We need a painting robot arm that hangs overhead and travels along the line. Our customers spray wax and paint on car bodies, and with the conveyor in place they have no floor left for a machine. Expect to build about 200 a year.

It has to carry 10 kg at the wrist, with that load's centre of gravity up to 100 mm out from the tool face and 50 mm off its middle. Measured to the wrist, it should reach at least 1.4 m across the line to either side of where it hangs. It must do that anywhere along 1.8 m of travel, and run back at 1.2 m/s or better. The spray tip should come back to the same place within 2 mm. If the power goes, nothing may sag or drift. Please deliver it ready to spray, not as a bare arm.

The customer's steelwork holds it at both ends with M20 bolts. The fixed part can be 3.2 m long at most, and everything together must stay under 900 kg. The tool face has to be ISO 9409-1-40-4-M6, because customers will swap tools. On site there is 200 V three-phase power from the control cabinet, air at 6 bar, and paint from an airless pump at 150 bar. The cabinet stands on its own and isn't part of this job. Expect paint mist in the air around the machine.

The designer's answer:

**What the load does to each joint**

The worst static case is the arm stretched level with 10 kg (100 N) acting 200 mm beyond the wrist centre. I estimate 15 kg for forearm and wrist, 35 kg for the elbow, 20 kg for the upper arm, and 350 kg for everything that travels.

- Shoulder (J2): 100 N × 1.94 m + 147 N × 1.47 m + 343 N × 0.84 m + 196 N × 0.35 m ≈ 770 Nm.
- Elbow (J3): 116 Nm from the load, 103 Nm from the forearm and about 25 Nm from the elbow's own gearing ≈ 245 Nm.
- Roll (J4) and bend (J5): 100 N × √(0.2² + 0.05²) m ≈ 21 Nm. Turn (J6): 100 N × 0.05 m = 5 Nm.

**1. A beam that resists twisting**

The arm hangs beside the beam, so it twists the beam as well as bending it. An I-section is the usual choice, but 868 mm of 8 mm plate laid open has a torsion constant of 868 × 8³ / 3 ≈ 0.15 million mm⁴. Closed into a 200 × 250 box it has about 80 million. I use that box over two 180 × 100 × 5 boxes. The walls where the upper and lower boxes meet stand directly behind the lower rail.

The length follows from the travel. Each half holds 1,000 mm of stroke, 30 of overrun, 255 of carriage, a 15 mm striker and a 100 mm buffer, which makes 2,800 mm in all.

**2. A carriage that stays true**

Two size 30 profile rails stand 219 mm apart. Arm and offset together give about 1.7 kNm, so each block of a pair sees 1.7 / 0.219 / 2 ≈ 3.9 kN from this moment, against a rating of 38.7 kN.

A welded carriage would draw the seats of rail blocks, drive and arm out of line. Plate, shelf and cheeks are therefore milled one by one and screwed together.

A long belt would stretch differently along the travel, so I use a helical rack. A jack screw lifts the drive plate until the flanks have 0.04 mm of play.

**3. Cables through the joints**

Cables outside the arm would snag and collect paint. J1 and J3 therefore get hollow cycloidal reducers with pipes of 44 and 34 mm bore, and the motors sit beside them on a 3.4:1 gear stage.

J2 needs the most torque, so it keeps a solid 175:1 reducer. The harness passes it in a covered duct and enters the upper arm along the joint's axis. That is why the arm is one-sided: a fork's second leg would need another hollow bearing round this way in, and the reducer's own bearings carry the joint without it.

J1 turns 170° each way over 530 mm of free lead, or 320° a metre against the cable's 360°.

**4. Drives**

| Axis | Needed | Rated | Gearing | Motor at full speed |
|---|---|---|---|---|
| Rail | 1,400 N (350 kg at 4 m/s²) | 1,800 N | 8:1, 20 teeth | 3,600 rpm |
| J1 | 610 Nm (122 kg m² at 5 rad/s²) | 850 Nm | 126:1 | 3,460 rpm |
| J2 | 770 Nm | 1,080 Nm | 175:1 | 4,810 rpm |
| J3 | 245 Nm | 265 Nm | 126:1 | 3,670 rpm |
| J4 | 21 Nm | 80 Nm | 47:1 | 2,730 rpm |
| J5 | 21 Nm with the hand | 38 Nm | 76:1 | 4,300 rpm |
| J6 | 5 Nm | 11 Nm | 50:1 | 4,330 rpm |

All motors are rated for 5,000 rpm. Holding still, J2 has 310 Nm in hand and does without a balancer. Starting at J1's 5 rad/s² takes 97 kg m² × 5 ≈ 490 Nm more, which its peak ratings must cover. J3 is the tight one.

**5. A slim forearm with its motors inside**

Putting all three wrist motors at the elbow would need nested shafts down the forearm. Instead the J5 motor sits in the forearm root and drives a 12 mm tube to a hypoid pair in the fork. The J6 motor lies across the J5 axis inside the hand, so its weight hardly loads J5.

The forearm is a cast root, a 70 mm square tube 200 long, and a cast fork, held by four M6 tie rods. In one piece, the hypoid seat would lie nearly 600 mm down a narrow bore. At the upper joint about 110 Nm acts on rods 76 mm apart across the diagonal: 110 / 0.076 ≈ 1.4 kN on one, which their preload must exceed.

**6. Taking out gear play at the wrist**

The gear teeth are hardened but not ground, so meshes at fixed centres need 0.08 mm of play. The last mesh matters most at the spray tip. In J4 and J5 its pinion runs on a pin ground 0.2 mm off centre. A screwdriver turns the pin from outside until the tightest tooth has 0.02 mm, and a set screw locks it.

**7. Iron above, aluminium below**

Base and shoulder stay near the swivel axis, so they are cast iron for stiffness. Everything beyond J2 loads that joint, so those castings are A356. The upper arm is a hollow box with 8 mm walls. Static bending stress is only about 7 MPa, so stiffness governs in normal work. Steel plates spread the reducer screws' load on the aluminium.

**8. Paint outside, shut off at the gun**

Hoses at 150 bar stay out of the arm, where a leak would reach motors and grease. Two 70 mm conduits hang in loops from the carriage to the elbow. Each of the two airless guns has its own paint hose with 400 bar fittings, and 6 bar air opens its needle.

**Making 200 a year**

- Castings: sand-cast, since 200 a year doesn't justify metal dies. They have 1.5° of draft and 3 mm of stock on most machined faces.
- Beam: sawn sections, welded; the rail and rack seats are milled afterwards.
- Carriage, flat covers and brackets: mostly laser-cut plate, milled or bent where needed.
- Gears: 16MnCr5, turned, hobbed and case-hardened, with only the seats ground.
- Cable pipes: C45, hardened and ground where lip seals run.
- Bought: motors with brakes and absolute encoders, reducers, hypoid pair, rails, rack, bearings, seals, guns and energy chain.

**Assembly and service**

1. Weld and machine the beam; fit rails and rack; screw the carriage together and hang it; jack the drive into mesh.
2. Build the wrist on the bench, set the J5 eccentric, and join it to the forearm and J4 gearbox.
3. Build shoulder, base and upper arm; add the elbow with its forearm.
4. Thread the harness before its covers go on, fill each chamber with grease, and set the zeros.
5. Raise the arm onto the shelf. Four M16 screws take hold before the dowel and diamond pin do. Then add hoses and tool.

In service, each of the arm's motor leads unplugs singly, the grease points are outside except J3's inlet, which is under the elbow cover, and both eccentrics can be reset on the finished robot, J5's with the fork's cable cover off.

**Check against the brief**

- Payload 10 kg: met on rated static torque at every joint but J3, which is still open. J3 has only about 8% left on estimated masses, before hose drag and acceleration, so the parts it carries are to be weighed and its motor's heating over a spray cycle is to be tested.
- Reach 1.4 m to either side: met by the linkage. It is 150 + 770 + 965 = 1,885 mm on the side of the shoulder's offset and 1,585 mm on the other. The conduits must still be tried at both.
- Travel 1.8 m: met, 2.0 m. Speed 1.2 m/s: met, 1.5 m/s.
- Tip within 2 mm: to be tested. If the load reverses, gear play alone gives about 1.1 mm from J5 and 0.6 mm from J4. The play of reducers and rail drive is to be added first.
- No sag without power: to be tested. Every motor has a brake; J2's must hold 770 / 175 = 4.4 Nm and J3's 245 / 126 = 1.9 Nm.
- Fixed length 3.2 m: met, 2,830 mm over the end plates, each with four holes for M20.
- Mass 900 kg: met. The beam with rails, rack and end plates comes to nearly 400 kg and the travelling part to 350 kg, so I state 750 kg. To plan the steelwork for 650 kg would leave it 100 kg short.
- Tool face: met, with four M6 on a 40 mm circle round a 25 mm centring bore. The standard has only a hole in the face, so the 6 mm locating pin is pressed into our tool adapter. If it stood in the face, each tool would need a matching hole.
- 200 V and 6 bar air: not shown yet. Motors must be ordered for 200 V, guns and valves for 6 bar, and the cabinet must also supply 24 V for brakes and valves and 5 V for the encoders.
- Paint at 150 bar: met by the fittings, at 400 bar. The ratings of hoses and guns are still to be confirmed, and the nozzle head is to be pressure-tested.
- Ready to spray: not yet met for solvent-based paint or wax, for the reason below. Two guns, their hoses and air valves are fitted; the spray pattern is to be tested.
- Paint mist: not yet met where it carries solvent, otherwise to be tested. Rail blocks are sealed and a felt brush oils the rack, but rails and rack lie open, the shelf's 180 mm hole leaves the base open at the top, and the elbow cover leaves a 1.5 mm gap. Rails, rack and hole need covers and the elbow cover needs a gasket, none of them in the model yet.

One danger I don't accept: nothing here is explosion-protected, so it can't work where solvent vapour makes a hazardous zone. Before release, the motors need sealed, purged housings and all the electrics approval for that zone, and the total mass and J3's load must be worked out again, as J3 can bear little more.

Weak spots still open:
- The outside hoses allow J6 only about half a turn each way, and J4 less than its full range. The buyer must say whether that is enough.
- The forearm can meet the shoulder, and the upper arm the beam, before their joints' ends. I bar both with zones in the controller, which are set and tried at low speed before the arm first runs fast. The cabinet's supplier has yet to confirm them.
- The J2 end buffers are drawn for 330 J, but the arm brings 97 × 2.88² / 2 ≈ 400 J. They must be sized again, and upper arm and J3 checked against their push of 50 kN or more. Then they need a crash test at full speed, with the arm stretched and full payload.

design.py (build123d, millimetres) builds the pieces and their assembly, and ends with product, the parts list, where each made piece names the folder of its shop programs. Part 1 of 7:

FILE: design.py
"""Six-axis long-arm robot, 10 kg, hanging from a rack-driven carriage on an overhead beam."""

import functools
import math

from build123d import *


# ================================================================ axes and pose
MOUNT_Z = 1449.5  # the mounting face above the lowest point of the tool
J2_OUT, J2_DOWN = 150, 525  # shoulder axis from the swivel axis and the mounting face
UPPER_ARM = 770
ELBOW_OFFSET = 100
FOREARM = 960
FLANGE_OUT = 100
ARM_TILT, ELBOW_TILT, FOREARM_ROLL, WRIST_BEND, TOOL_TURN = 4, 43, 8, -72, 45
OFF_CENTRE = 40  # the swivel axis from the middle of the carriage, away from its drive

EAST, WEST, NORTH, SOUTH, UP, DOWN = (Vector(v) for v in ((1, 0, 0), (-1, 0, 0), (0, 1, 0), (0, -1, 0), (0, 0, 1), (0, 0, -1)))
MOUNT = Pos(0, 0, MOUNT_Z)  # base and shoulder are drawn about the middle of the mounting face
CAR = MOUNT * Pos(-OFF_CENTRE, 0, 0)  # beam and carriage, about the middle of the carriage
J2_AT = Vector(0, J2_OUT, -J2_DOWN)
ARM = MOUNT * Pos(J2_AT) * Rot(ARM_TILT, 0, 0)
J3_AT = Vector(0, -UPPER_ARM, 0)
ELB = ARM * Pos(J3_AT) * Rot(ELBOW_TILT, 0, 0)
J4_AT = Vector(0, -ELBOW_OFFSET, 0)
FORE = ELB * Pos(J4_AT) * Rot(0, 0, FOREARM_ROLL)
J5_AT = Vector(0, 0, -FOREARM)
WRIST = FORE * Pos(J5_AT) * Rot(0, WRIST_BEND, 0)
TOOL = WRIST * Rot(0, 0, TOOL_TURN)


def facing(at, way):
    """The plane through a point that looks along way; its x is the piece's X, or Y where it looks along X."""
    return Plane(origin=Vector(at), x_dir=NORTH if abs(way.X) > 0.99 else EAST - way * way.X, z_dir=way)


def stand(at, way, turn=0):
    return facing(at, way).location * Rot(0, 0, turn)


def circle_of(at, way, pcd, count, start=0, leave_out=()):
    """The points of a bolt circle."""
    plane = facing(at, way)
    return [plane.from_local_coords(Vector(pcd / 2, 0).rotate(Axis.Z, start + 360 * k / count)) for k in range(count) if k not in leave_out]


def moved(spots, by):
    return [Vector(p) + by for p in spots]


def level(spots, z):
    return [Vector(p.X, p.Y, z) for p in spots]


def centres(a, b, set_in=0):
    return a[0] * (a[1] + b[1]) / 2 - set_in


def across(spots, y):
    return [Vector(x, y, z) for x, z in spots]


def apex(a, from_a, b, from_b):
    """The point in X and Y at given distances from two others, on the left of the line from a to b."""
    a, b = Vector(a.X, a.Y), Vector(b.X, b.Y)
    span = (b - a).length
    return a + ((b - a) * (from_a / span)).rotate(Axis.Z, math.degrees(math.acos((from_a ** 2 + span ** 2 - from_b ** 2) / (2 * from_a * span))))


# ================================================================ bought sizes
# Servo motors with brake and absolute encoder: square flange, its thickness, across corners, pilot (d, height), bolt circle, screw,
# lengths of stator, brake and encoder, shaft steps (d, to), key (width, length), key's middle, plug (lead, body, height, reach of its side outlet)
LARGE = dict(side=130, flange=10, corner=166, pilot=(110, 5), pcd=145, screw=8, lengths=(118, 38, 30), shaft=((24, 9), (19, 33), (10, 46)), key=(6, 18), key_at=21, plug=(14, 27, 30, 38))
TRAVEL = {**LARGE, "shaft": ((24, 9), (19, 46))}
MEDIUM = dict(side=90, flange=7, corner=116, pilot=(80, 3), pcd=100, screw=6, lengths=(70, 26, 20), shaft=((14, 5), (10, 22), (6, 33)), key=(3, 12), key_at=13, plug=(11, 21, 23, 30))
SMALL = dict(side=60, flange=5, corner=79, pilot=(50, 3), pcd=70, screw=5, lengths=(52, 18, 15), shaft=((12, 5), (9, 25)), key=(3, 10), key_at=19, plug=(8, 15, 12, 20))
TINY = dict(side=40, flange=5, corner=54, pilot=(30, 2.5), pcd=46, screw=4, lengths=(48, 29, 23), shaft=((10, 4), (8, 13)), key=(2, 6), key_at=9, plug=(8,))  # with a flying lead
# Bearings and shaft seals (bore, outside, width), O-rings (bore, cord)
HK0709, HK0912, HK1010 = (7, 11, 9), (9, 13, 12), (10, 14, 10)
B698, B6800, B16006, B6810, B6813 = (8, 19, 6), (10, 19, 5), (30, 55, 9), (50, 65, 7), (65, 85, 10)
B7200, B71809, B71816 = (10, 30, 9), (45, 58, 7), (80, 100, 10)  # angular contact, in preloaded pairs
J1_SEAL, J3_SEAL, J4_SEAL, J4_PIPE_SEAL, J5_SEAL, HYPOID_SEAL = (50, 72, 8), (40, 52, 7), (80, 95, 8), (35, 47, 7), (45, 52, 4), (18, 26, 4)
S44, G75, G105, G115, G190 = (43.5, 2), (74.4, 3.1), (104.4, 3.1), (114.4, 3.1), (189.3, 5.7)
AS163, AS165, AS166, AS173 = (152.1, 2.62), (164.8, 2.62), (171.1, 2.62), (228.3, 2.62)
J4_PIN_RING, J5_PIN_RING = (9.5, 1.5), (7.5, 1.5)
RING_ROOM = 2.5  # under a motor's pilot, for its O-ring
PRESS = 0.02
LIGHT_PRESS = 0.008  # M7, for the outer rings of small bearings
SHIM = 0.5  # nominal; each shim is chosen at assembly, in steps of 0.02
JOURNAL_FIT = 0.008  # k5, under the inner rings of ball bearings
SLIP = 0.02
END_FLOAT = 0.2  # of a gear on its pin, and of a pin between its seats
BACKLASH = 0.04  # off each tooth's thickness; a mesh's 0.08 takes up the 0.05 of run-out that hardening leaves in each gear, and 20 K of cold
# The third shafts of J4 and J5 run on eccentric pins. On the finished robot, a screwdriver turns the pin from outside until the last mesh has 0.02 of play
# at its tightest tooth, and a set screw locks it. That brings the gears so much closer, and leaves a mean play of 0.06 (J4) and 0.055 (J5)
ECCENTRIC, J4_SET_IN, J5_SET_IN = 0.2, 0.025, 0.035
PIN_LAND, PIN_GROOVE, PIN_SLOT, PIN_LIP = 4, (2, 1.2), 1.5, 2  # at the slotted end: the land before the O-ring, its groove (wide, deep), the slot, and the wall that the pin stops on
PIN_LOCK, PIN_LOCK_THREAD, PIN_LOCK_AT, PIN_ACCESS = 8, 12, 8, 6  # the lengths of the M4 set screw and of its thread, how far along the seat it bears, and the screwdriver's hole
RELIEF = 0.5  # between a bearing's inner ring and what stands still behind it
BONDED_SEAL = (6.7, 11, 1)
# Of two locating pins (d, length, how far they stand out) the first is a round dowel. The second is a diamond pin, which only clocks:
# it is pressed in with its two lands across the line to the dowel, or to the spigot
DIAMOND = {3: (0.8, 2.4, 0.03), 4: (1, 3.2, 0.03), 6: (1.2, 4.8, 0.03), 10: (2, 8, 0.04), 12: (2.5, 9.6, 0.04)}  # by its shank: the width of a land, the head over its relieved sides, and its play
DIAMOND_PRESS = {3: 0.01, 4: 0.015, 6: 0.015, 10: 0.02, 12: 0.025}  # the shank is p6 in an H7 hole, so that the lands can't turn
HEAD = {3: (5.5, 2.5), 4: (7, 3), 5: (8.5, 4), 6: (10, 5), 8: (13, 6), 10: (16, 8), 12: (18, 10), 14: (21, 12), 16: (24, 14)}  # ISO 4762: head, key
BUTTON = {4: (7.6, 2.2, 2.5), 5: (9.5, 2.75, 3), 6: (10.5, 3.3, 4), 8: (14, 4.4, 5)}  # ISO 7380: head, height, key
NUT = {6: (10, 5.2), 8: (13, 6.8), 10: (16, 8.4)}  # ISO 4032
BOLT_HEAD = {8: 5.3}  # ISO 4017, threaded to its head
WASHER = {6: (6.4, 14, 1.5), 8: (8.4, 16, 1.6), 10: (10.5, 23, 2.5), 16: (17, 30, 3)}  # M6 and M10: DIN 6796, drawn flat as tightened; M8 and M16: ISO 7089

# ================================================================ beam and carriage
STROKE, OVERRUN = 1000, 30  # each way: the working stroke, and from there to the buffer
BEAM_LENGTH, BEAM_FACE = 2800, 260
# Three box sections (deep, high, wall) welded into one beam
BEAM, LOWER_BEAM, BEAM_UNDER = (200, 250, 8), (180, 100, 5), 146
BEAM_JOINT = BEAM_UNDER + LOWER_BEAM[1]
BEAM_TOP, BEAM_MIDDLE = BEAM_JOINT + BEAM[1], BEAM_FACE + BEAM[0] / 2
SEAT_THICK, SEAT_LAND, SEAT_LENGTH = 12, 3, 2720  # rack and rails are pushed against the raised lands
SEAT_FACE = BEAM_FACE - SEAT_THICK
LOWER_SEAT, UPPER_SEAT = (180, 270), (435, 485)
RAIL_Z, RAIL_LENGTH, RAIL_WIDE, RAIL_HIGH, RAIL_SINK, RAIL_PITCH, RAIL_HOLES = (BEAM_JOINT, 465), 2680, 28, 26, 12, 80, 34  # profile rail 30
BLOCK_X, BLOCK_LONG, BLOCK_WIDE, BLOCK_HIGH, BLOCK_HOLES, BLOCK_THREAD, BLOCK_SINK = 170, 98, 60, 45, 40, 10, 5
RACK_LENGTH, RACK_SIDE, RACK_TIP_Z, RACK_MODULE, RACK_PITCH, RACK_HELIX, RACK_SINK, RACK_HOLE_PITCH, RACK_HOLES = 2500, 29, 183, 3, 10, -19.5, 10, 125, 20
RACK_HOLE_Z = RACK_TIP_Z + 19
RACK_PLAY = 0.04  # between the flanks, as the jack screw sets it
PINION_TEETH, PINION_WIDE, RAIL_GEARING = 20, 28, 8
PINION_R = PINION_TEETH * RACK_PITCH / math.tau
END_PLATE, END_THICK = [(130, 110), (690, 110), (690, 260), (520, 540), (130, 540)], 15  # in y and z
COLUMN_HOLES = [(165, 145), (658, 145), (502, 505), (165, 505)]  # for M20
BEAM_EARTH = Vector(260, BEAM_MIDDLE + 25, BEAM_TOP)
CAR_HALF, CAR_LOW, CAR_HIGH, CAR_THICK, SHELF_THICK, SHELF_FRONT, CHEEK_THICK = 255, 1, 500, 25, 22, -175, 20
CAR_SEAT = SEAT_FACE - BLOCK_HIGH
CAR_BACK = CAR_SEAT + BLOCK_SINK
CAR_FACE = CAR_BACK - CAR_THICK
CAR_WINDOW = (-15, 95, 110, 400)
CAR_TOOLING = [Vector(s * 180, CAR_BACK, z) for s in (-1, 1) for z in (35, 350)]  # holes that hold the plate on the mill
CHEEK_X, CHEEK_HIGH = 215, 380
CHEEK_WINDOW = [(45, 72), (135, 72), (135, 300), (45, 232)]  # in y and z
CHEEK_TOOLING = [Vector(CHEEK_THICK / 2, y, z) for y, z in ((-100, 90), (-20, 190), (160, 100), (140, 325))]  # holes that hold the cheek on the mill
# Plate, shelf and cheeks are milled one by one and then screwed together, edge on seat, so that no weld draws the seats of blocks, drive and robot
CAR_JOINT, EDGE_STOCK, EDGE_THREAD = CAR_FACE + 3, 2, 26
SHELF_EDGE_BOLTS = [Vector(x, CAR_JOINT, SHELF_THICK / 2) for x in (-185, -60, 60, 185)]
SHELF_DOWEL, SHELF_DOWELS = (10, 40, 20), [Vector(x, CAR_JOINT, SHELF_THICK / 2) for x in (-150, 150)]
CHEEK_BACK_Z, CHEEK_FOOT_Y, CHEEK_FRONT_Z = (55, 150, 290, 355), (-130, -65, 0, 65, 130), (36, 76, 116)  # the screws in a cheek's three edges
PLATE_BOLTS = [*SHELF_EDGE_BOLTS, *(Vector(s * CHEEK_X, CAR_JOINT, z) for s in (-1, 1) for z in CHEEK_BACK_Z)]
SHELF_BOLTS = [Vector(s * CHEEK_X, y, 0) for s in (-1, 1) for y in CHEEK_FOOT_Y]
STRIKER, BUFFER_D, BUFFER_AT = (90, 15), 100, (CAR_FACE + CAR_THICK / 2, 355)
STRIKER_BOLTS, STRIKER_SINK = [Vector(0, y, STRIKER[1]) for y in (-25, 25)], 9
BUFFER_LONG = BEAM_LENGTH // 2 - STROKE - OVERRUN - CAR_HALF - STRIKER[1]
ZERO_PIN, ZERO_AT = 8, (240, (RACK_TIP_Z + RACK_SIDE + RAIL_Z[0] - RAIL_WIDE / 2) / 2)  # a gauge pin through carriage and seat finds the rail's zero
OILER_AT, OILER = Vector(170, CAR_FACE, 160), (50, 70)
# The drive sits on a plate that a jack screw lifts into mesh
SLIDE_HALF, SLIDE_Z, SLIDE_THICK, SLIDE_SINK, SLIDE_BOLTS_AT, SLIDE_SET, SLIDE_DROP = 82, (60, 214), 20, 3, (72, 45), 2, 8
SLIDE_FLOOR = CAR_FACE + SLIDE_SINK
DRIVE_AT = Vector(-115, SLIDE_FLOOR - SLIDE_THICK, RACK_TIP_Z + RACK_MODULE - PINION_R)
SLIDE_BOLTS = [DRIVE_AT + Vector(i * SLIDE_BOLTS_AT[0], 0, k * SLIDE_BOLTS_AT[1]) for i in (-1, 1) for k in (-1, 1)]
JACK_AT, JACK_LONG = Vector(DRIVE_AT.X, DRIVE_AT.Y + 6, 0), 70
GEARBOX_SIDE, GEARBOX_PCD, GEARBOX_PILOT, GEARBOX_NOSE, GEARBOX_FLANGE, GEARBOX_LONG, GEARBOX_SHAFT = 120, 130, 80, 46, 15, 120, 32
END_DISC = (40, 3)  # holds the pinion on the gearbox's shaft
GEARBOX_BOLTS, GEARBOX_HEADS = circle_of(DRIVE_AT + NORTH * SLIDE_THICK, NORTH, GEARBOX_PCD, 4, 45), 9  # sunk in the drive plate's back
RAIL_MOTOR_AT = DRIVE_AT + SOUTH * GEARBOX_LONG
POST_SIDE, POST_WALL, POST_X, POST_Z = 40, 5, CHEEK_X, (-190, 130)
POST_Y = SHELF_FRONT - POST_SIDE / 2
POST_FACE = POST_X + POST_SIDE / 2
POST_HOLES = (-74, -106, -138, -170)
RAIL_SPOTS = [[Vector((k - (RAIL_HOLES - 1) / 2) * RAIL_PITCH, SEAT_FACE, z) for k in range(RAIL_HOLES)] for z in RAIL_Z]
RACK_SPOTS = [Vector((k - (RACK_HOLES - 1) / 2) * RACK_HOLE_PITCH, SEAT_FACE, RACK_HOLE_Z) for k in range(RACK_HOLES)]
BLOCK_SPOTS = [Vector(s * BLOCK_X, SEAT_FACE, z) for z in RAIL_Z for s in (-1, 1)]
BLOCK_BOLTS = [Vector(p.X + i * BLOCK_HOLES / 2, CAR_FACE, p.Z + k * BLOCK_HOLES / 2) for p in BLOCK_SPOTS for i in (-1, 1) for k in (-1, 1)]

# ================================================================ energy chain
CHAIN_WIDE, CHAIN_HIGH, CHAIN_BEND, CHAIN_SPARE = 100, 50, 150, 60
CHAIN_RUN = (STROKE + OVERRUN + CHAIN_SPARE * 2) / 2  # each of its two straight runs at mid-stroke, where the moving end stands over the fixed one
CHAIN_FIXED = Vector(10, BEAM_MIDDLE, BEAM_TOP)
CHAIN_TOWED = CHAIN_FIXED + UP * 2 * CHAIN_BEND
CHAIN_END, CHAIN_END_THICK = 90, 4
CHAIN_BOLTS = [Vector(x, y, 0) for x in (25, 60) for y in (-30, 30)]
GUIDE_LEG, GUIDE_WALL, GUIDE_LENGTH, GUIDE_ROOM = 30, 3, 1250, 4
TOW_X, TOW_FOOT, TOW_THICK, TOW_BEND = (0, 120), 425, 6, 8
TOW_BOLTS = [Vector(x, CAR_FACE, z) for x in (20, 100) for z in (440, 485)]
TOW_CLIP, CHEEK_CLIP = Vector(70, CAR_FACE - TOW_THICK, 640), Vector(-CHEEK_THICK / 2, 60, 275)

# ================================================================ dress pack
HOSE_D = 70
CLAMP_WIDE, CLAMP_HIGH, CLAMP_LONG, CLAMP_AXIS, CLAMP_HOLES = 88, 84, 42, 42, (78, 26)
CLAMP_PLATE = 1
SLEEVE_BORE, SLEEVE_OUT, SLEEVE_COLLAR = 56, 50, 80
BRACKET_THICK, BRACKET_BEND, BRACKET_FACE, BRACKET_Z = 6, 8, -290, (-455, -255)
HANGER = {-1: Vector(-345, BRACKET_FACE, -428), 1: Vector(298, BRACKET_FACE, -428)}
HANGER_FITTINGS = {-1: [Vector(x, BRACKET_FACE, z) for x, z in ((-334, -288), (-308, -288), (-314, -314))], 1: [Vector(x, BRACKET_FACE, z) for x, z in ((280, -285), (308, -285), (308, -315))]}
SPARE_HOLES, BRACKET_WING = {-1: [Vector(-290, BRACKET_FACE, z) for z in (-314, -340)], 1: []}, {-1: 6, 1: 46}
UNION_THREAD, UNION_HEX, UNION_LONG = (14, 1.5), 17, 18  # bulkhead union, DIN 2353 6S; each half's length
VALVE_BLOCK, VALVE_AT, VALVE_HOLES, VALVE_PITCH, VALVE_BASE, VALVE_PORT = (58, 46, 50), (-232, -128), 32, 19, 14, 8
HOLDER_UNDER, HOLDER_THICK, HOLDER_Z, HOLDER_X = -168, 10, (-104, -222), (-108, -18)
HOLDER_CLAMPS = [Vector(x, HOLDER_UNDER - HOLDER_THICK, -146) for x in HOLDER_X]
HOLDER_BOLTS = [Vector(x, HOLDER_UNDER, z) for x in (-25, 25) for z in (-182, -210)]
LINE_BRACKET_Z, LINE_BRACKET_WIDE, LINE_BRACKET_OUT, LINE_BRACKET_THICK = -515, 60, 56, 3
LINE_BOLTS, LINE_HOLES, LINE_GROMMET, LINE_OUT = (-536, -552), (-14, 14), (20, 17, 23), 39  # grommet: its hole, its bore and its collar
BAND_Z, BAND_WIDE = -724, 10
CLIP_REACH, CLIP_RIM, CLIP_LEGS = {12: 13.5, 14: 14, 16: 14.5, 20: 15.5, 25: 17}, 2.3, 1.8  # P-clips: from the bundle's middle to the screw, by the bundle's size
SUPPLY_CLAMP, SUPPLY_BRACKET = Vector(378, -18, 125), (6, 70, 170)  # its bracket's thickness, and foot and top at the cheek
SUPPLY_FOOT, SUPPLY_BOLTS = 32, [Vector(CHEEK_THICK / 2, 18, z) for z in (85, 155)]  # where the bracket ends on the cheek, and its screws
SUPPLY_RUN = [Vector(p) for p in ((382, -160, -55), (345, -290, -195), (245, -345, -285), (130, -360, -315))]  # the trailing cables, across the carriage's front
SUPPLY_D = 46
# What passes the supply clamp: two offsets from the bundle's middle, and the diameter
SUPPLY_WAYS = {"socket 1": (10.2, -3, 20), "socket 2": (-10.2, -3, 20), "rail motor": (0, 11.2, 14), "rail encoder": (11.6, 11.4, 8), "earth": (0, -11.5, 5),
               "air": (-20, -17, 8), "coil 1": (-27, -6, 7), "coil 2": (-27, 4, 7), "coil 3": (-22, 13, 7)}

# ================================================================ base and swivel, inside
FOOT_HALF, FOOT_FRONT, FOOT_BACK, FOOT_THICK, FOOT_BOLTS, RIB_BACK, RIB_HALF = 160, -175, 152, 28, 256, 186, 40
COLUMN_D, COLUMN_WALL, BOX_HALF, BOX_FACE = 270, 15, 104, -164
BASE_END, BASE_SEAT, BASE_FLOOR = -286, -282, -222
PANEL, PANEL_THICK, PANEL_WINDOW = (-94, 94, -262, -92), 4, (-82, 82, -204, -112)
PANEL_BOLTS = [Vector(x, BOX_FACE, z) for x in (-70, 0, 70) for z in (-102, -252)]
BASE_EARTH = Vector(35, BOX_FACE, -236)
SOCKETS = [Vector(x, BOX_FACE - PANEL_THICK, -158) for x in (-60, 0)]
SOCKET, SOCKET_HOLES, SOCKET_CUTOUT, SOCKET_LEVERS = (43, 93, 90), (32, 83), (35, 60), 56  # heavy-duty connector, size 10 B: flange, height with hood and gland; width over its levers
BATTERY_AT, BATTERY_BOX, BATTERY_HOLES, BATTERY_BODY, BATTERY_LID = Vector(60, BOX_FACE - PANEL_THICK, -158), (44, 96, 8), (30, 83), (39, 74, 118), 4
J1_FACE, J1_CASE_D, J1_CASE_TOP, J1_FLANGE, J1_SPIGOT, J1_PCD = -350, 268, -294, 26, 180, 250
J1_CARRIER_D, J1_END, J1_CARRIER_PCD, J1_SUN_D, J1_SUN_PCD = 176, -358, 128, 94, 81
J1_PIPE, J1_PIPE_END = (50, 44), -406
J1_WHEEL, J1_PINION, J1_REDUCTION, J1_MOTOR_ANGLE = (2, 85), (2, 25), 37, 215
J1_TEETH, J1_CHAMBER, J1_ROOF, J1_PAD = (-382, -364), -384, -359, -408
J1_MOTOR_AT = Vector(centres(J1_WHEEL, J1_PINION), 0, J1_PAD).rotate(Axis.Z, J1_MOTOR_ANGLE)
J1_MOTOR_TURN = 15  # keeps the motor's inner screw away from the seats of bearing and seal
# The inner harness in the swivel pipe: each motor's lead, in x and y
HARNESS = {"J1": (-9, -7.5, LARGE), "J2": (-9, 7.5, LARGE), "J3": (4.5, 5.7, MEDIUM), "J4": (4.5, -5.7, MEDIUM), "J5": (14, 4.2, SMALL), "J6": (14, -4.2, TINY)}
BASE_WAY = J1_PIPE[0] + 6
# The base bush grips the leads on a shelf behind the sockets. From there they arch up and hang free down the swivel axis:
# 530 to the bend into the bridge, so that J1's 170 degrees twist them by 320 a metre, against the cable's 360
HARNESS_GRIP, GRIP_HALF, HARNESS_ARCH = Vector(-30, -100, -118), 40, -75  # arch: the height from which it springs
# The two stop sleeves stand in deep sockets. They bear the drive's peak; in a crash at speed they bend, take up the blow and are renewed
STOP_R, STOP_D, STOP_WALL, STOP_OUT, STOP_IN, STOP_NOSE = 152, 25, 8, 46, 32, 60
BASE_BOLTS = [Vector(i * FOOT_BOLTS / 2, k * FOOT_BOLTS / 2, 0) for i in (-1, 1) for k in (-1, 1)]
# The four screws take hold 9 before the round dowel and the diamond pin do, and bring them within their holes' lead-in
BASE_DOWEL, BASE_DOWELS, BASE_LEAD_IN = (12, 30, 15), [Vector(s * 140, s * 35, 0) for s in (-1, 1)], 1.5
# A pad on each side of the base has four M12 threads for eye bolts (DIN 580, 340 kg each) or for the fork brackets on which the arm is raised, foot uppermost.
# A third eye bolt, in a boss on the shoulder, turns it over. The tackle comes off afterwards
LIFT_PAD, LIFT_HOLES, LIFT_THREAD = (148, 45, -150), [(y, z) for y in (-28, 28) for z in (-65, -125)], 21  # pad: its face, half width and lower end
FOOT_TOOLING = [Vector(s * 148, y, 0) for s in (-1, 1) for y in (-90, -65, 65, 90)]  # holes that hold the casting on the mill
BASE_DRAINS = circle_of((0, 0, BASE_END), UP, 196, 6, 30)
J1_CARRIER_BOLTS = circle_of((0, 0, BASE_SEAT), UP, J1_CARRIER_PCD, 6)
J1_CASE_BOLTS = circle_of((0, 0, J1_FACE), UP, J1_PCD, 12, J1_MOTOR_ANGLE, leave_out=[0])
TABLE_TOOLING = [J1_CASE_BOLTS[k] for k in (1, 2, 5, 6)]  # drilled through, to hold the casting on the mill

# ================================================================ shoulder
TABLE_D, TABLE_UNDER = 276, -378
J2_RING_D, J2_RING_X, J2_SEAT_X = 252, (-82, 17), -12
J2_RING_BACK, J2_DRUM_D, WEB_BACK = -46, 212, -32
J2_CASE_D, J2_FLANGE, J2_PCD, J2_BODY_D, J2_CARRIER_D, J2_CARRIER_X, J2_CARRIER_PCD = 238, 17, 220, 190, 180, (-46, 22), 92
J2_CHAMBER_X, J2_SUN_D, J2_SUN_X, J2_SPLINE, J2_REDUCTION = -62, 44, (-10, 12), (1.5, 18), 175
J2_RING_STEP = (203, 5)
J2_MOTOR_AT = J2_AT + EAST * J2_RING_X[0]
BRIDGE, BRIDGE_X, BRIDGE_BORE, BRIDGE_DROP, BRIDGE_EASE, BRIDGE_LINER = (-44, 42, -450, -374), (-25, 140), 32, 40, 6, 123
BRIDGE_WAY = Vector(BRIDGE_X[1], 0, -425)
BRIDGE_FLAT, BRIDGE_RISE = 22, 10  # its underside rises to both sides, out of the arm's way
# J2's stops are blocks of polyurethane, 55 Shore D, which the arm meets flat on, 0.7 degrees past its range. The stretched arm's 330 J at full speed
# squeeze one by about 14 mm, with 50 kN, which stops the arm a degree before metal would meet
BUMPER, BUMPER_BOLTS, BUMPER_FLOOR = (60, 30), [Vector(x, 0, 0) for x in (-18, 18)], 10  # floor: under the screws' heads
BUMPER_AT, BUMPER_LONG = Vector(85, -61, J1_PAD), 55
BACK_BUMPER_AT, BACK_BUMPER_LONG, BACK_BUMPER_MITRE, TABLE_FLAT = Vector(99, 100, -366), 42, 20, 124
EYE_BOSS, EYE_X = (36, 135), -28  # under the ring: its width, and its face from the axis
ZERO_LUG, ZERO_LUG_ANGLE = (20, 133), 30  # the lug of J2's zero mark, on the ring's front
RING_CLIP_WAY = SOUTH.rotate(Axis.X, 10)
DUCT_X, DUCT_FLOOR, DUCT_RIM, DUCT_LID = (140, 166), 147, 12, (193, 176)
DUCT_ENDS = [(0, -414, 56), (J2_OUT, -J2_DOWN, 63)]
DUCT_WAY = 52
DUCT_BOLTS = [Vector(DUCT_X[0], y, z) for y, z in ((-28, -428), (28, -428), (-19, -392), (19, -392))]
DUCT_SLANT = math.degrees(math.atan2(DUCT_ENDS[1][1] - DUCT_ENDS[0][1], DUCT_ENDS[1][0]))
DUCT_LID_WAYS = [(Vector(DUCT_X[1], y, z), r, NORTH.rotate(Axis.X, DUCT_SLANT + a)) for (y, z, r), angles in zip(DUCT_ENDS, ((95, 180, 265), (-90, 0, 90))) for a in angles]
DUCT_LID_BOLTS = [middle + out * (r - 7) for middle, r, out in DUCT_LID_WAYS]
DUCT_CLIP = Vector(DUCT_FLOOR, J2_OUT / 2, (BRIDGE_WAY.Z - J2_DOWN) / 2)
J2_CASE_BOLTS = circle_of(J2_AT + EAST * J2_SEAT_X, EAST, J2_PCD, 12, 15)

# ================================================================ upper arm
ARM_PARTING, ARM_OUTER, ARM_WALL = 100, 130, 8
ARM_ROWS = [(-730, 68, 55), (-560, 65, 55), (-300, 58, 58), (-190, 44, 60), (-140, 24, 60), (-60, 24, 60)]  # along the arm, inner face, half height
ARM_ANVILS, ANVIL_INSIDE = [(1, -235, -190), (-1, -170, -125)], 40  # the walls are 20 thick where they meet the buffers: side, and from where to where
HUB_D, HUB_X, HUB_WELL, HUB_FLOOR, HUB_FLARE, ARM_STEP = 240, (19, 104), 128, 53, 135, -152
HUB_PLATE = (124, 6)
GUARD_D, GUARD_HALF, GUARD_WALL = 140, 56, 5
GUARD_BOLTS = [Vector(HUB_X[1], y, s * z) for y, z in ((-136, 43), (-84, 47)) for s in (-1, 1)]
BOSS_D, BOSS_X, BOSS_NECK, BOSS_WELL, BOSS_FLOOR = 164, (72, 130), 156, 112, 97
BOSS_PLATE = (108, 5)
CAP_D, CAP_THICK, CAP_PCD = 140, 2, 126
CAP_BOLTS = circle_of(J3_AT + EAST * BOSS_X[1], EAST, CAP_PCD, 6, 10)
MARK_BLOCK, MARK_AT = (22, 20, 30), Vector(79, -668, -53)
J2_CARRIER_BOLTS = circle_of((J2_CARRIER_X[1], 0, 0), EAST, J2_CARRIER_PCD, 12, 15)

# ================================================================ elbow
J3_CASE_D, J3_CASE_X, J3_PCD, J3_RIM_D, J3_RIM_X = 166, (14, 64), 140, 180, 30
J3_CARRIER_D, J3_CARRIER_X, J3_CARRIER_PCD, J3_SUN_D, J3_SUN_PCD = 124, (12, 75), 88, 70, 62
J3_PIPE, J3_PIPE_END, J3_CARRIER_SINK = (40, 34), -33, 8
J3_WHEEL, J3_PINION, J3_REDUCTION = (1.5, 68), (1.5, 20), 37
J3_TEETH, J3_CHAMBER, J3_CHAMBER_D, J3_ROOF, J3_PAD = (-9, 5), -12, 110, 8, -36
J3_MOTOR_AT = Vector(J3_PAD, 0, -centres(J3_WHEEL, J3_PINION))
CASING_PARTING, CASING_FRONT, CASING_WALL, CASING_RIGHT = -10, -116, 7, 57
HOOD = [(-163, -27), (-135, 32), (-78, 83), (-30, 68), (68, 24)]  # the creases of the hood, in y and z
HOOD_SEAM = [(-36, 100), (-40, 34), (-72, -27), (-118, -76), (-120, -150)]  # the cover's edge, in x and z
HOOD_LAP, HOOD_WALL, HOOD_END, CASING_LEFT, HOOD_FACET = 26, 4, -161, -132, ((-161, -124), (-134, -168))
HOOD_GAP, HOOD_PAD = 1.5, 12  # the raw castings lap with a gap, on a rubber pad at each screw
RIM_PAD = [(-60, 45), (-78, 54), (-93, 24), (-99, -14), (-60, -14)]  # the raised pad on the rim, in y and z
CHEEK = [(-60, -5), (-98, -12), (-124, -34), (-165, -92)]  # the block beside the hood, in y and z
CHEEK_FACET = [(57, -126, -37), (32, -165, -92), (57, -161, -92)]
CHEEK_HOLES = [Vector(CASING_RIGHT, y, z) for y, z in ((-113, -66), (-126, -81))]  # for equipment, closed by screws
HOOD_SCREWS = [(0, 0.63, -115), (1, 0.15, -77), (2, 0.12, -49), (2, 0.62, -47), (4, 0.5, -50), (5, 0.3, -80)]  # face, how far along it, x
# The hood clip grips the J5 and J6 leads beside the elbow pipe's mouth. Behind it they lie in a slack loop over the J4 motor, which takes up J4's twist
HOOD_CLIP_R, HOOD_CLIP_ANGLE = 48, 40
HOOD_CLIP_WAY = SOUTH.rotate(Axis.X, -HOOD_CLIP_ANGLE)
HOOD_CLIP = EAST * J3_PAD + HOOD_CLIP_WAY * HOOD_CLIP_R
J3_CASE_BOLTS = circle_of((J3_CASE_X[0], 0, 0), EAST, J3_PCD, 12, -90, leave_out=[0])
J3_CARRIER_BOLTS = circle_of((J3_CARRIER_X[1], 0, 0), EAST, J3_CARRIER_PCD, 8, 22.5)

# ================================================================ forearm roll, inside
LID_Z, J4_FLANGE, J4_FLOOR, J4_BACK, J4_NOSE, J4_NOSE_D = (-128, -116), 14, -171, -186, -238, 118
J4_PINION, J4_WHEEL, J4_LAST, J4_FINAL = (1.25, 17), (1.25, 59), (1.5, 17), (1.5, 66)
J4_PLANES = [(-141, -131), (-153, -143), (-169, -155)]
J4_MOTOR_AT = Vector(-86, -93, LID_Z[1])
J4_THIRD_WAY = EAST.rotate(Axis.Z, 120)
J4_THIRD_AT, J4_THROW = J4_AT + J4_THIRD_WAY * centres(J4_LAST, J4_FINAL, J4_SET_IN), UP.cross(J4_THIRD_WAY)
J4_SECOND_AT = apex(J4_MOTOR_AT, centres(J4_PINION, J4_WHEEL), J4_THIRD_AT, centres(J4_PINION, J4_WHEEL))
J4_WHEEL_BORE, J4_KEY, J4_BULGE = 18, (4, 8), 49  # bulge: the housing's radius round each wheel
J4_PIN_AT, J4_PIN_ENDS = J4_THIRD_AT - J4_THROW * ECCENTRIC + UP * LID_Z[0], ((8, 6), (12, J4_FLOOR - J4_BACK - PIN_LIP))  # its plain end in the lid, and its slotted end beside the housing's nose (d, length)
J4_LOCK_AT = Vector(J4_PIN_AT.X, J4_PIN_AT.Y + J4_PIN_ENDS[1][0] / 2, J4_FLOOR - PIN_LOCK_AT)
J4_SHAFT_END, J4_SHOULDER, J4_SHOULDER_D, J4_HEADS, J4_PCD = -244, -173, 87, -164, 61
J4_PIPE, J4_PIPE_Z, J4_PIPE_SEAT = (35, 30), (-190, -114), 35.05
J4_BOLTS = [Vector(x, y, CASING_FRONT) for x, y in ((-62, -153), (-114, -151), (46, -153), (44, -46), (-8, 16))]
LID_BOLTS = [Vector(x, 57, CASING_FRONT) for x in (-50, -114)]
J4_DOWEL, J4_DOWELS = (6, 16, 7), [Vector(x, y, LID_Z[0]) for x, y in ((-90, -140), (22, -24))]
LID_DOWEL, LID_DOWELS = (6, 12, 6), [Vector(x, y, CASING_FRONT) for x, y in ((40, -100), (-86, -153))]
GEARBOX_SCREWS, GEARBOX_SINK = [Vector(x, y, LID_Z[1]) for x, y in ((-128, -70), (-124, -31), (-94, -2), (-55, 0), (8, -14), (50, -68), (30, -152), (-40, -146))], 5.5
ROOT_BOLTS = circle_of((0, 0, J4_SHAFT_END), UP, J4_PCD, 9)

# ================================================================ forearm and wrist
ROOT_ROWS = [(-240, 57), (-300, 57), (-345, 52), (-395, 45.5), (-440, 39), (-468, 35)]  # along the forearm, radius
ROOT_WALL, ROOT_BACK, ROOT_BORE = 5, -270, 36
HATCH_Y, HATCH_HALF, HATCH_Z, HATCH_WINDOW, HATCH_THICK = 44, 43, (-436, -255), (-396, -270), 3
HATCH_BOLTS = [Vector(s * x, HATCH_Y, z) for x, z in ((36, -262), (37.5, -352), (29, -429)) for s in (-1, 1)]
J5_MOTOR_AT, SUPPORT_THICK, SUPPORT_FOOT, SUPPORT_Y = Vector(0, 0, -385), 8, (-420, 30), (33, 41)
SUPPORT_BOLTS = [Vector(s * 15, SUPPORT_Y[0], -410) for s in (-1, 1)]
SPACER_Z, SPACER_SIDE, SPACER_WALL, SPIGOT, STUD_AT = (-680, -480), 70, 4, (63, 5, 17), 27  # spigot: across its four flats, long, half a flat
SPIGOT_PLAY = 0.04
STUD_SPOTS = [Vector(i * STUD_AT, k * STUD_AT, 0) for i in (-1, 1) for k in (-1, 1)]
NUT_SEAT, STUD_LONG, STUD_IN = -694, 235, 12
SOCKET_NUT = (10, 16, 11)  # the tie rods' round nuts (d, long, thread), set in thread-locker; a 5 mm key goes in straight, a long ball-end torque driver leans 8 degrees past the fork's head, with the wrist straight
NECK_D, NECK_BORE = 64, 52
FORK_HALF, FORK_TOP, FORK_END, FORK_GAP, FORK_CROTCH, FORK_CHAMFER = 39, -822, -1000, 33.5, 54, 12
GEAR_FACE, CABLE_FACE, GEAR_FLOOR, FORK_FLOOR, GEAR_COVER, CABLE_COVER = -72, 62, 47, 44, 10, 3
COVER_TOP = (20, -850)  # the gear cover's cut corners, over the crown wheel
# The J6 motor's flat lead (thick, wide) comes out through the wrist bush and lies round its drum like a clock spring: three turns at J5's middle,
# 3.5 wound tight and 2.5 against the pocket's wall, which gives 400 degrees for J5's 280. Its plug lies open under the cable cover
FLAT_LEAD, COIL_TURNS, COIL_POCKET = (2, 12), 3, 62
SPOOL_BORE, SPOOL_DRUM, SPOOL_FLANGE, SPOOL_SLOT = 21, 32, (60, 1.5), 14
FORK_CLIP, INLINE_D, INLINE_Z, INLINE_NOSE = Vector(0, FORK_FLOOR, -872), 12, (-860, -888, -912), (9, 8)  # the socket's back, the joint and the plug's back
J5_PINION, J5_IDLER, J5_WHEEL, J5_LAST, J5_FINAL, J5_HYPOID = (1, 17), (1, 33), (1, 56), (1.25, 17), (1.25, 49), 8
J5_PLANES = [(48, 62), (63, 71)]  # from the forearm's axis toward the gear cover
J5_SECOND_AT, J5_THIRD_AT = (9, -854), (0, -FOREARM + centres(J5_LAST, J5_FINAL, J5_SET_IN))  # in x and z
J5_IDLER_AT = tuple(apex(Vector(J5_THIRD_AT), centres(J5_IDLER, J5_WHEEL), Vector(J5_SECOND_AT), centres(J5_PINION, J5_IDLER)))[:2]
J5_THROW, IDLER_PIN = EAST, 8  # an eccentric's throw lies across the way that it moves its gear
J5_PIN_AT, J5_PIN_ENDS = across([J5_THIRD_AT], GEAR_FACE)[0] - J5_THROW * ECCENTRIC, ((6, 6), (10, GEAR_FLOOR - FORK_GAP - PIN_LIP))  # its slot looks into the fork's gap
J5_LOCK_AT, J5_ACCESS_AT = Vector(J5_PIN_AT.X - J5_PIN_ENDS[1][0] / 2, PIN_LOCK_AT - GEAR_FLOOR, J5_PIN_AT.Z), Vector(J5_PIN_AT.X, FORK_FLOOR, J5_PIN_AT.Z)  # a plugged hole in the other cheek lets the screwdriver in
J5_WHEEL_BORE, J5_KEY, J5_INNER_SEAT = 18, (3, 8), 7
CROWN, CROWN_Y, CROWN_BORE, CROWN_KEY = (36, 24), (4.3, 14), 10, (3, 6)
# The hypoid pinion runs in a cartridge; one shim under that and one behind the crown wheel set the two mounting distances
CARTRIDGE_D, CARTRIDGE_Z, CARTRIDGE_NOSE, CARTRIDGE_SCREWS = 36, (-829, -785), 8, (-815, -795)
HYPOID_Z, HYPOID_BEARINGS, HYPOID_NUT = (-846, -838, -779), (-828.5, -814), (18, 4, 0.75)  # nut: KM 0, and its pitch
HYPOID_SPACER, HYPOID_BACK = (HYPOID_BEARINGS[0] + B7200[2], HYPOID_BEARINGS[1]), HYPOID_BEARINGS[1] + B7200[2]
TAB_WASHER, TAB_WIDE, TAB_FLOOR = (13.5, 21, 1), 3, 3.5  # MB 0: its ring, over its tabs, thick; the shaft's slot for its inner tab
HYPOID_NUT_Z = HYPOID_BACK + TAB_WASHER[2]
COUPLING_D, COUPLING_HUB, COUPLING_GAP, COUPLING_TOP = 25, 11, 12, -399  # jaw coupling, size 12
DRIVE_TUBE, DRIVE_TUBE_WALL, DRIVE_TUBE_Z, DRIVE_FLAT = (12, 9), 2, (-799, COUPLING_TOP - COUPLING_HUB - COUPLING_GAP), 0.6
SHAFT_GUARD, SHAFT_GUARD_Z = (30, 1), (HYPOID_BACK, COUPLING_TOP + 1)  # keeps the J6 lead off the drive tube and its coupling
J5_HUB_END, J5_HUB_SHOULDER, J5_WELL, J5_HEADS, J5_PCD, TRUNNION_BORE, TRUNNION_FLANGE = 30, 49, 44, 52.5, 34.5, 24, 3
TRUNNION_END, TRUNNION_SINK = FORK_FLOOR + SHIM + TRUNNION_FLANGE, 4.5
J5_SEAL_AT = GEAR_FLOOR - B71809[2] - RELIEF - J5_SEAL[2]  # the lip seal behind the gear side's bearing stands against a rim
GEAR_COVER_BOLTS = [Vector(s * x, GEAR_FACE, z) for x, z in ((15, -829), (31, -868), (31, -899), (32, -938), (31, -984), (19, -995)) for s in (-1, 1)]
GEAR_COVER_DOWEL, GEAR_COVER_DOWELS = (3, 10, 3), [Vector(x, GEAR_FACE, z) for x, z in ((32, -884), (-22, -845))]
CABLE_COVER_BOLTS = [Vector(s * x, CABLE_FACE, z) for x, z in ((30, -985), (31, -915), (28, -835)) for s in (-1, 1)]
HOUSING_HALF, HOUSING_FRONT, HOUSING_BACK, HOUSING_ROOM = 32, -62, 46, (45, 41)
GASKET = 0.5  # soft aluminium, laid in sealant, so that the joint is tight metal to metal
J6_CASE_D, J6_CASE_END, J6_PCD, J6_SINK, J6_OUT_D, J6_OUT_END, J6_OUT_PCD, J6_REDUCTION = 64, -82, 54, 2, 44, -88, 17, 50
J6_SPIGOT, J6_DOWEL, J6_DOWELS = (10, 2.5), (3, 10, 4), [Vector(s * 27, s * 10, HOUSING_FRONT) for s in (-1, 1)]

J6_MOTOR_AT = Vector(0, 0, HOUSING_FRONT - GASKET)
FLANGE_D, FLANGE_PCD, FLANGE_PILOT, FLANGE_WELL, FLANGE_DOWEL = 50, 40, 25, 8.5, 6  # ISO 9409-1-40-4-M6; 6 of the well is free over the screws' heads
DRIVE_DOWEL, DRIVE_DOWEL_AT = (4, 10, 5), Vector(0, 18, J6_OUT_END)  # a diamond pin beside the spigot: it carries J6's torque into the flange, and lets it on one way only
TOOL_DOWEL = (FLANGE_DOWEL, 10, 3)  # a diamond pin in the adapter, beside its spigot; the flange has only the standard's hole
J5_HUB_BOLTS = circle_of((0, -J5_HUB_END, 0), SOUTH, J5_PCD, 12, 15)
TRUNNION_BOLTS = circle_of((0, J5_HUB_END, 0), NORTH, J5_PCD, 4, 45)
J6_CASE_BOLTS = circle_of((0, 0, HOUSING_FRONT), DOWN, J6_PCD, 4)
J6_OUT_BOLTS = circle_of((0, 0, J6_OUT_END), DOWN, J6_OUT_PCD, 6)
TOOL_BOLTS = circle_of((0, 0, -FLANGE_OUT), DOWN, FLANGE_PCD, 4, 45)

# ================================================================ grease: each chamber's inlet and outlet (place, way out), at its opposite ends
J1_VENT_WAY = EAST.rotate(Axis.Z, J1_MOTOR_ANGLE)
J1_GREASE = [(Vector(18, -72, J1_PAD - 2), DOWN), (J1_VENT_WAY * 100 + UP * -305, J1_VENT_WAY)]
J2_GREASE = [(J2_MOTOR_AT + way * 77, WEST) for way in (DOWN, UP)]
J3_GREASE = [(Vector(J3_PAD, 40, 6), WEST), (Vector(55, 0, 1 - J3_CASE_D / 2), DOWN)]
J4_GREASE = [(Vector(J4_SECOND_AT.X - 22, J4_SECOND_AT.Y, J4_BACK + 2), DOWN), (Vector(58, J4_AT.Y, -149), EAST)]
J5_GREASE = [(Vector(0, GEAR_FACE - GEAR_COVER, z), SOUTH) for z in (-986, -841)]

# ================================================================ tool
ADAPTER_D, ADAPTER_THICK, ADAPTER_BOSS, LANCE_D, LANCE_Z = 56, 8, (28, 22), 14, (-222, -108)
HEAD_X, HEAD_HALF, HEAD_Z, NOZZLE_Z = (-37, 13), 15, (-290, -196), (-214, -276)
LANCE_FLAT, GUN_D, GUN_LONG, GUN_SOCKET = 1.5, 26, 75, Vector(0, 22, 30)
GUN_TIP = 0.4
GUN_RING = (13, 1.5)  # a solvent-proof O-ring under each gun's hexagon seals its parallel thread
ADAPTER_SET, HEAD_SET = Vector(ADAPTER_BOSS[0] / 2, 0, -120), Vector(HEAD_X[1], 0, -210)
NOZZLES = [Vector(HEAD_X[0], 0, z) for z in NOZZLE_Z]
FITTING_HIGH = 19
HEAD_FITTINGS = [Vector(-18, -HEAD_HALF, z) for z in NOZZLE_Z]

# ================================================================ features
PITCH = {3: 0.5, 4: 0.7, 5: 0.8, 6: 1, 8: 1.25, 10: 1.5, 12: 1.75, 14: 2, 16: 2}
CORE_DRILL = {3: 2.5, 4: 3.3, 5: 4.2, 6: 5, 8: 6.8, 10: 8.5, 12: 10.2, 14: 12, 16: 14}
CLEAR = {3: 3.4, 4: 4.5, 5: 5.5, 6: 6.6, 8: 9, 10: 11, 12: 13.5, 14: 15.5, 16: 17.5}
DRILL_POINT = math.tan(math.radians(20)) / 2  # height of a 140 degree point for each mm of diameter
JIG_POINT = math.tan(math.radians(31)) / 2  # and of the jig's 118 degree drills
LEAD_IN = 0.5
DRAFT = 1.5
STOCK = 3  # machining allowance of the castings
FEATURES = {}  # each made piece's machined features, in the order of its feature tree


def piece(build):
    """Builds a piece once and keeps its feature tree."""
    @functools.cache
    @functools.wraps(build)
    def made():
        FEATURES[build.__name__] = FEATURES["open"] = []
        return build()
    return made


def feature(kind, **sizes):
    FEATURES["open"].append(dict(kind=kind, **sizes))


def spun(outline):
    """A closed outline of (radius, z) points, revolved about Z."""
    points = [p for p, q in zip(outline, outline[1:] + outline[:1]) if math.dist(p, q) > 1e-6]
    return Solid.revolve(Face(Wire.make_polygon([(r, 0, z) for r, z in points])), 360, Axis.Z)


def rod(at, way, d, length, d_end=None):
    return stand(at, way) * spun([(0, 0), (d / 2, 0), ((d_end or d) / 2, length), (0, length)])


def sink(spots, way, outline):
    cutter = spun(outline)
    add([stand(p, way) * cutter for p in spots], mode=Mode.SUBTRACT)


def drill(spots, way, d, depth, above=0, point=DRILL_POINT):
    """Drilled holes; way points out of the metal, and depth is that of the full diameter."""
    feature("drill", spots=spots, way=way, d=d, depth=depth, above=above)
    sink(spots, way, [(0, above), (d / 2, above), (d / 2, -depth), (0, -depth - d * point)])


def sunk(spots, way, above):
    """Room for the head of a screw that holds the piece on the mill, below the face that is cut there."""
    drill(spots, way, 18, 4, above, JIG_POINT)


def pilot_drill(d):
    return round(d - (0.2 if d < 13 else 0.5), 1)


def ream(spots, way, d, depth, lead=0, past=1, point=DRILL_POINT):
    """Reamed holes; lead: the chamfer at their mouths; past: how much deeper they are drilled."""
    feature("ream", spots=spots, way=way, d=d, depth=depth, above=0, lead=lead, past=past)
    pilot = pilot_drill(d)
    sink(spots, way, [(0, 0), (d / 2 + lead, 0), (d / 2, -lead), (d / 2, -depth), (pilot / 2, -depth), (pilot / 2, -depth - past), (0, -depth - past - pilot * point)])


def tap(spots, way, m, depth, through=False):
    """Tapped holes; a blind one is drilled two pitches deeper than its thread."""
    core, drilled = CORE_DRILL[m], depth + 2 * PITCH[m]
    feature("tap", spots=spots, way=way, d=m, depth=depth, through=through, above=0)
    sink(spots, way, [(0, 0), (m / 2, 0), (m / 2, -depth), (core / 2, -depth), (core / 2, -drilled), (0, -drilled - core * DRILL_POINT)] if not through else [(0, 0), (m / 2, 0), (m / 2, -drilled), (0, -drilled)])


def bore(spots, way, d, depth, above=0, fit=False, hole=0, deep=False):
    """Flat-bottomed bores and spot faces; a fit is H7 with a lead-in. hole: what is open there already; deep: beyond an end mill's reach."""
    feature("bore", spots=spots, way=way, d=d, depth=depth, above=above, fit=fit, hole=hole, deep=deep)
    mouth = [(d / 2 + LEAD_IN, 0), (d / 2, -LEAD_IN)] if fit and not above else [(d / 2, above)]
    sink(spots, way, [(0, above), *mouth, (d / 2, -depth), (0, -depth)])


def grease_port(port, wall, above=0):
    """An M6 port through a wall; above: what is spot-faced off first."""
    spot, way = port
    if above:
        bore([spot], way, 12, 0, above=above)
    if wall <= 10:
        return tap([spot], way, 6, wall, through=True)
    tap([spot], way, 6, 9)
    drill([spot], way, CORE_DRILL[6], wall + 1)


def ball_seat(spots, way, size, play=SLIP):
    """A small ball bearing's blind seat, relieved under the inner ring."""
    bore(spots, way, size[1] + play, size[2], fit=True)
    bore(moved(spots, way * -size[2]), way, 14, RELIEF)


def pin_seat(at, way, end, slotted=False):
    """The reamed seat of a pin's end (d, length); behind a slotted end it is open to the screwdriver."""
    d, long = end
    if slotted:
        bore([at], way, d, long, fit=True)
        drill([at - way * long], way, PIN_ACCESS, PIN_LIP + 5)
    else:
        ream([at], way, d, long + END_FLOAT, LEAD_IN)


def lock_thread(at, way, wall):
    """The way of the set screw that bears on a pin at this point: drilled clear through the wall, and tapped next to the pin."""
    drill([at + way * wall], way, CLEAR[4], wall - PIN_LOCK_THREAD, point=JIG_POINT)
    tap([at + way * PIN_LOCK_THREAD], way, 4, PIN_LOCK_THREAD, through=True)


def journal(size):
    """The step (diameter, length) of a shaft that a bearing takes."""
    return size[0] + JOURNAL_FIT, size[2]


def ring_groove(at, way, ring):
    """The face groove of an O-ring (bore, cord), which it squeezes by a fifth; a large ring lies against the outer wall."""
    width, depth = math.ceil(ring[1] * 1.25), round(ring[1] * 0.8, 1)
    d = round(ring[0] + 2 * ring[1] - width, 1) if ring[0] > 150 else ring[0] + ring[1]
    feature("groove", spots=[at], way=way, d=d, width=width, depth=depth, above=0)
    sink([at], way, [((d - width) / 2, 0), ((d + width) / 2, 0), ((d + width) / 2, -depth), ((d - width) / 2, -depth)])


def mill(floor, way, height, tool=20, wall=False, island=False):
    """Mills away all that stands over a floor; wall, island: its sides, or those of what it leaves standing, are finished too."""
    feature("mill", floor=floor, way=way, height=height, tool=tool, wall=wall, island=island)
    add(Solid.extrude(floor, way * height), mode=Mode.SUBTRACT)


def slot(a, b, way, wide, depth):
    """A round-ended slot between two points on a face; on a bar, a shallow one is a flat."""
    feature("slot", ends=[a, b], way=way, d=wide, depth=depth)
    add(prism(Plane(a, b - a, way) * hull([(0, 0, wide / 2), ((b - a).length, 0, wide / 2)]), -way, depth), mode=Mode.SUBTRACT)


def outline(corners, radius=0):
    """A flat face through corners (x, y) or (x, y, radius), rounded."""
    face = Face(Wire.make_polygon([(c[0], c[1], 0) for c in corners]))
    for c in corners:
        if r := c[2] if len(c) > 2 else radius:
            face = face.fillet_2d(r, [face.vertices().sort_by_distance((c[0], c[1], 0))[0]])
    return face if face.normal_at().Z > 0 else -face


def box_corners(x0, x1, y0, y1):
    return [(x0, y0), (x1, y0), (x1, y1), (x0, y1)]


def disc(d, hole=0, at=(0, 0)):
    plane = Plane(origin=(*at, 0))
    return Face(Wire.make_circle(d / 2, plane), [Wire.make_circle(hole / 2, plane)] if hole else [])


def hull(circles):
    """The outline of a belt laid anticlockwise round circles (x, y, radius)."""
    normals = []
    for (x0, y0, r0), (x1, y1, r1) in zip(circles, circles[1:] + circles[:1]):
        normals.append(math.atan2(y1 - y0, x1 - x0) - math.acos((r0 - r1) / math.hypot(x1 - x0, y1 - y0)))
    on = lambda c, a: Vector(c[0] + c[2] * math.cos(a), c[1] + c[2] * math.sin(a))
    edges = []
    for k, c in enumerate(circles):
        sweep = (normals[k] - normals[k - 1]) % math.tau
        edges.append(Edge.make_three_point_arc(on(c, normals[k - 1]), on(c, normals[k - 1] + sweep / 2), on(c, normals[k])))
        edges.append(Edge.make_line(on(c, normals[k]), on(circles[(k + 1) % len(circles)], normals[k])))
    return Face(Wire(edges))


def at_x(x):
    """The plane at x whose sketch axes are Y and Z."""
    return Plane.YZ.offset(x)


def at_y(y):
    """The plane at y whose sketch axes are X and Z."""
    return Plane.XZ.offset(-y)


def at_z(z):
    return Plane.XY.offset(z)


def prism(face, way, length):
    return Solid.extrude(face, way * length)


def drafted(face, way, length, edge=0, draft=DRAFT):
    """A face drawn along way with draft, its far edge rounded."""
    face = face if face.normal_at().dot(way) > 0 else -face
    solid = Solid.extrude_taper(face, way * length, draft)
    return solid.fillet(edge, solid.faces().sort_by(Axis((0, 0, 0), way))[-1].edges()) if edge else solid


def both_ways(face, way, forward, back, edge=0):
    """A face on the parting, drawn with draft to both sides."""
    return drafted(face, way, forward, edge).fuse(drafted(face, -way, back, edge))


def blended(shape, radius, where=lambda p: True):
    """Fillets a casting's inside corners, or those whose middle lies where it says."""
    solid, sides = shape.solid(), {}
    for face in solid.faces():
        for edge in face.edges():
            sides.setdefault(edge, []).append(face)

    def hollow(p, *faces):
        a, b = faces[0].normal_at(p), faces[-1].normal_at(p)
        return a.get_angle(b) > 25 and solid.is_inside(p + (a - b).normalized() * 0.2)
    return solid.fillet(radius, [edge for edge, faces in sides.items() if where(edge @ 0.5) and hollow(edge @ 0.5, *faces)])
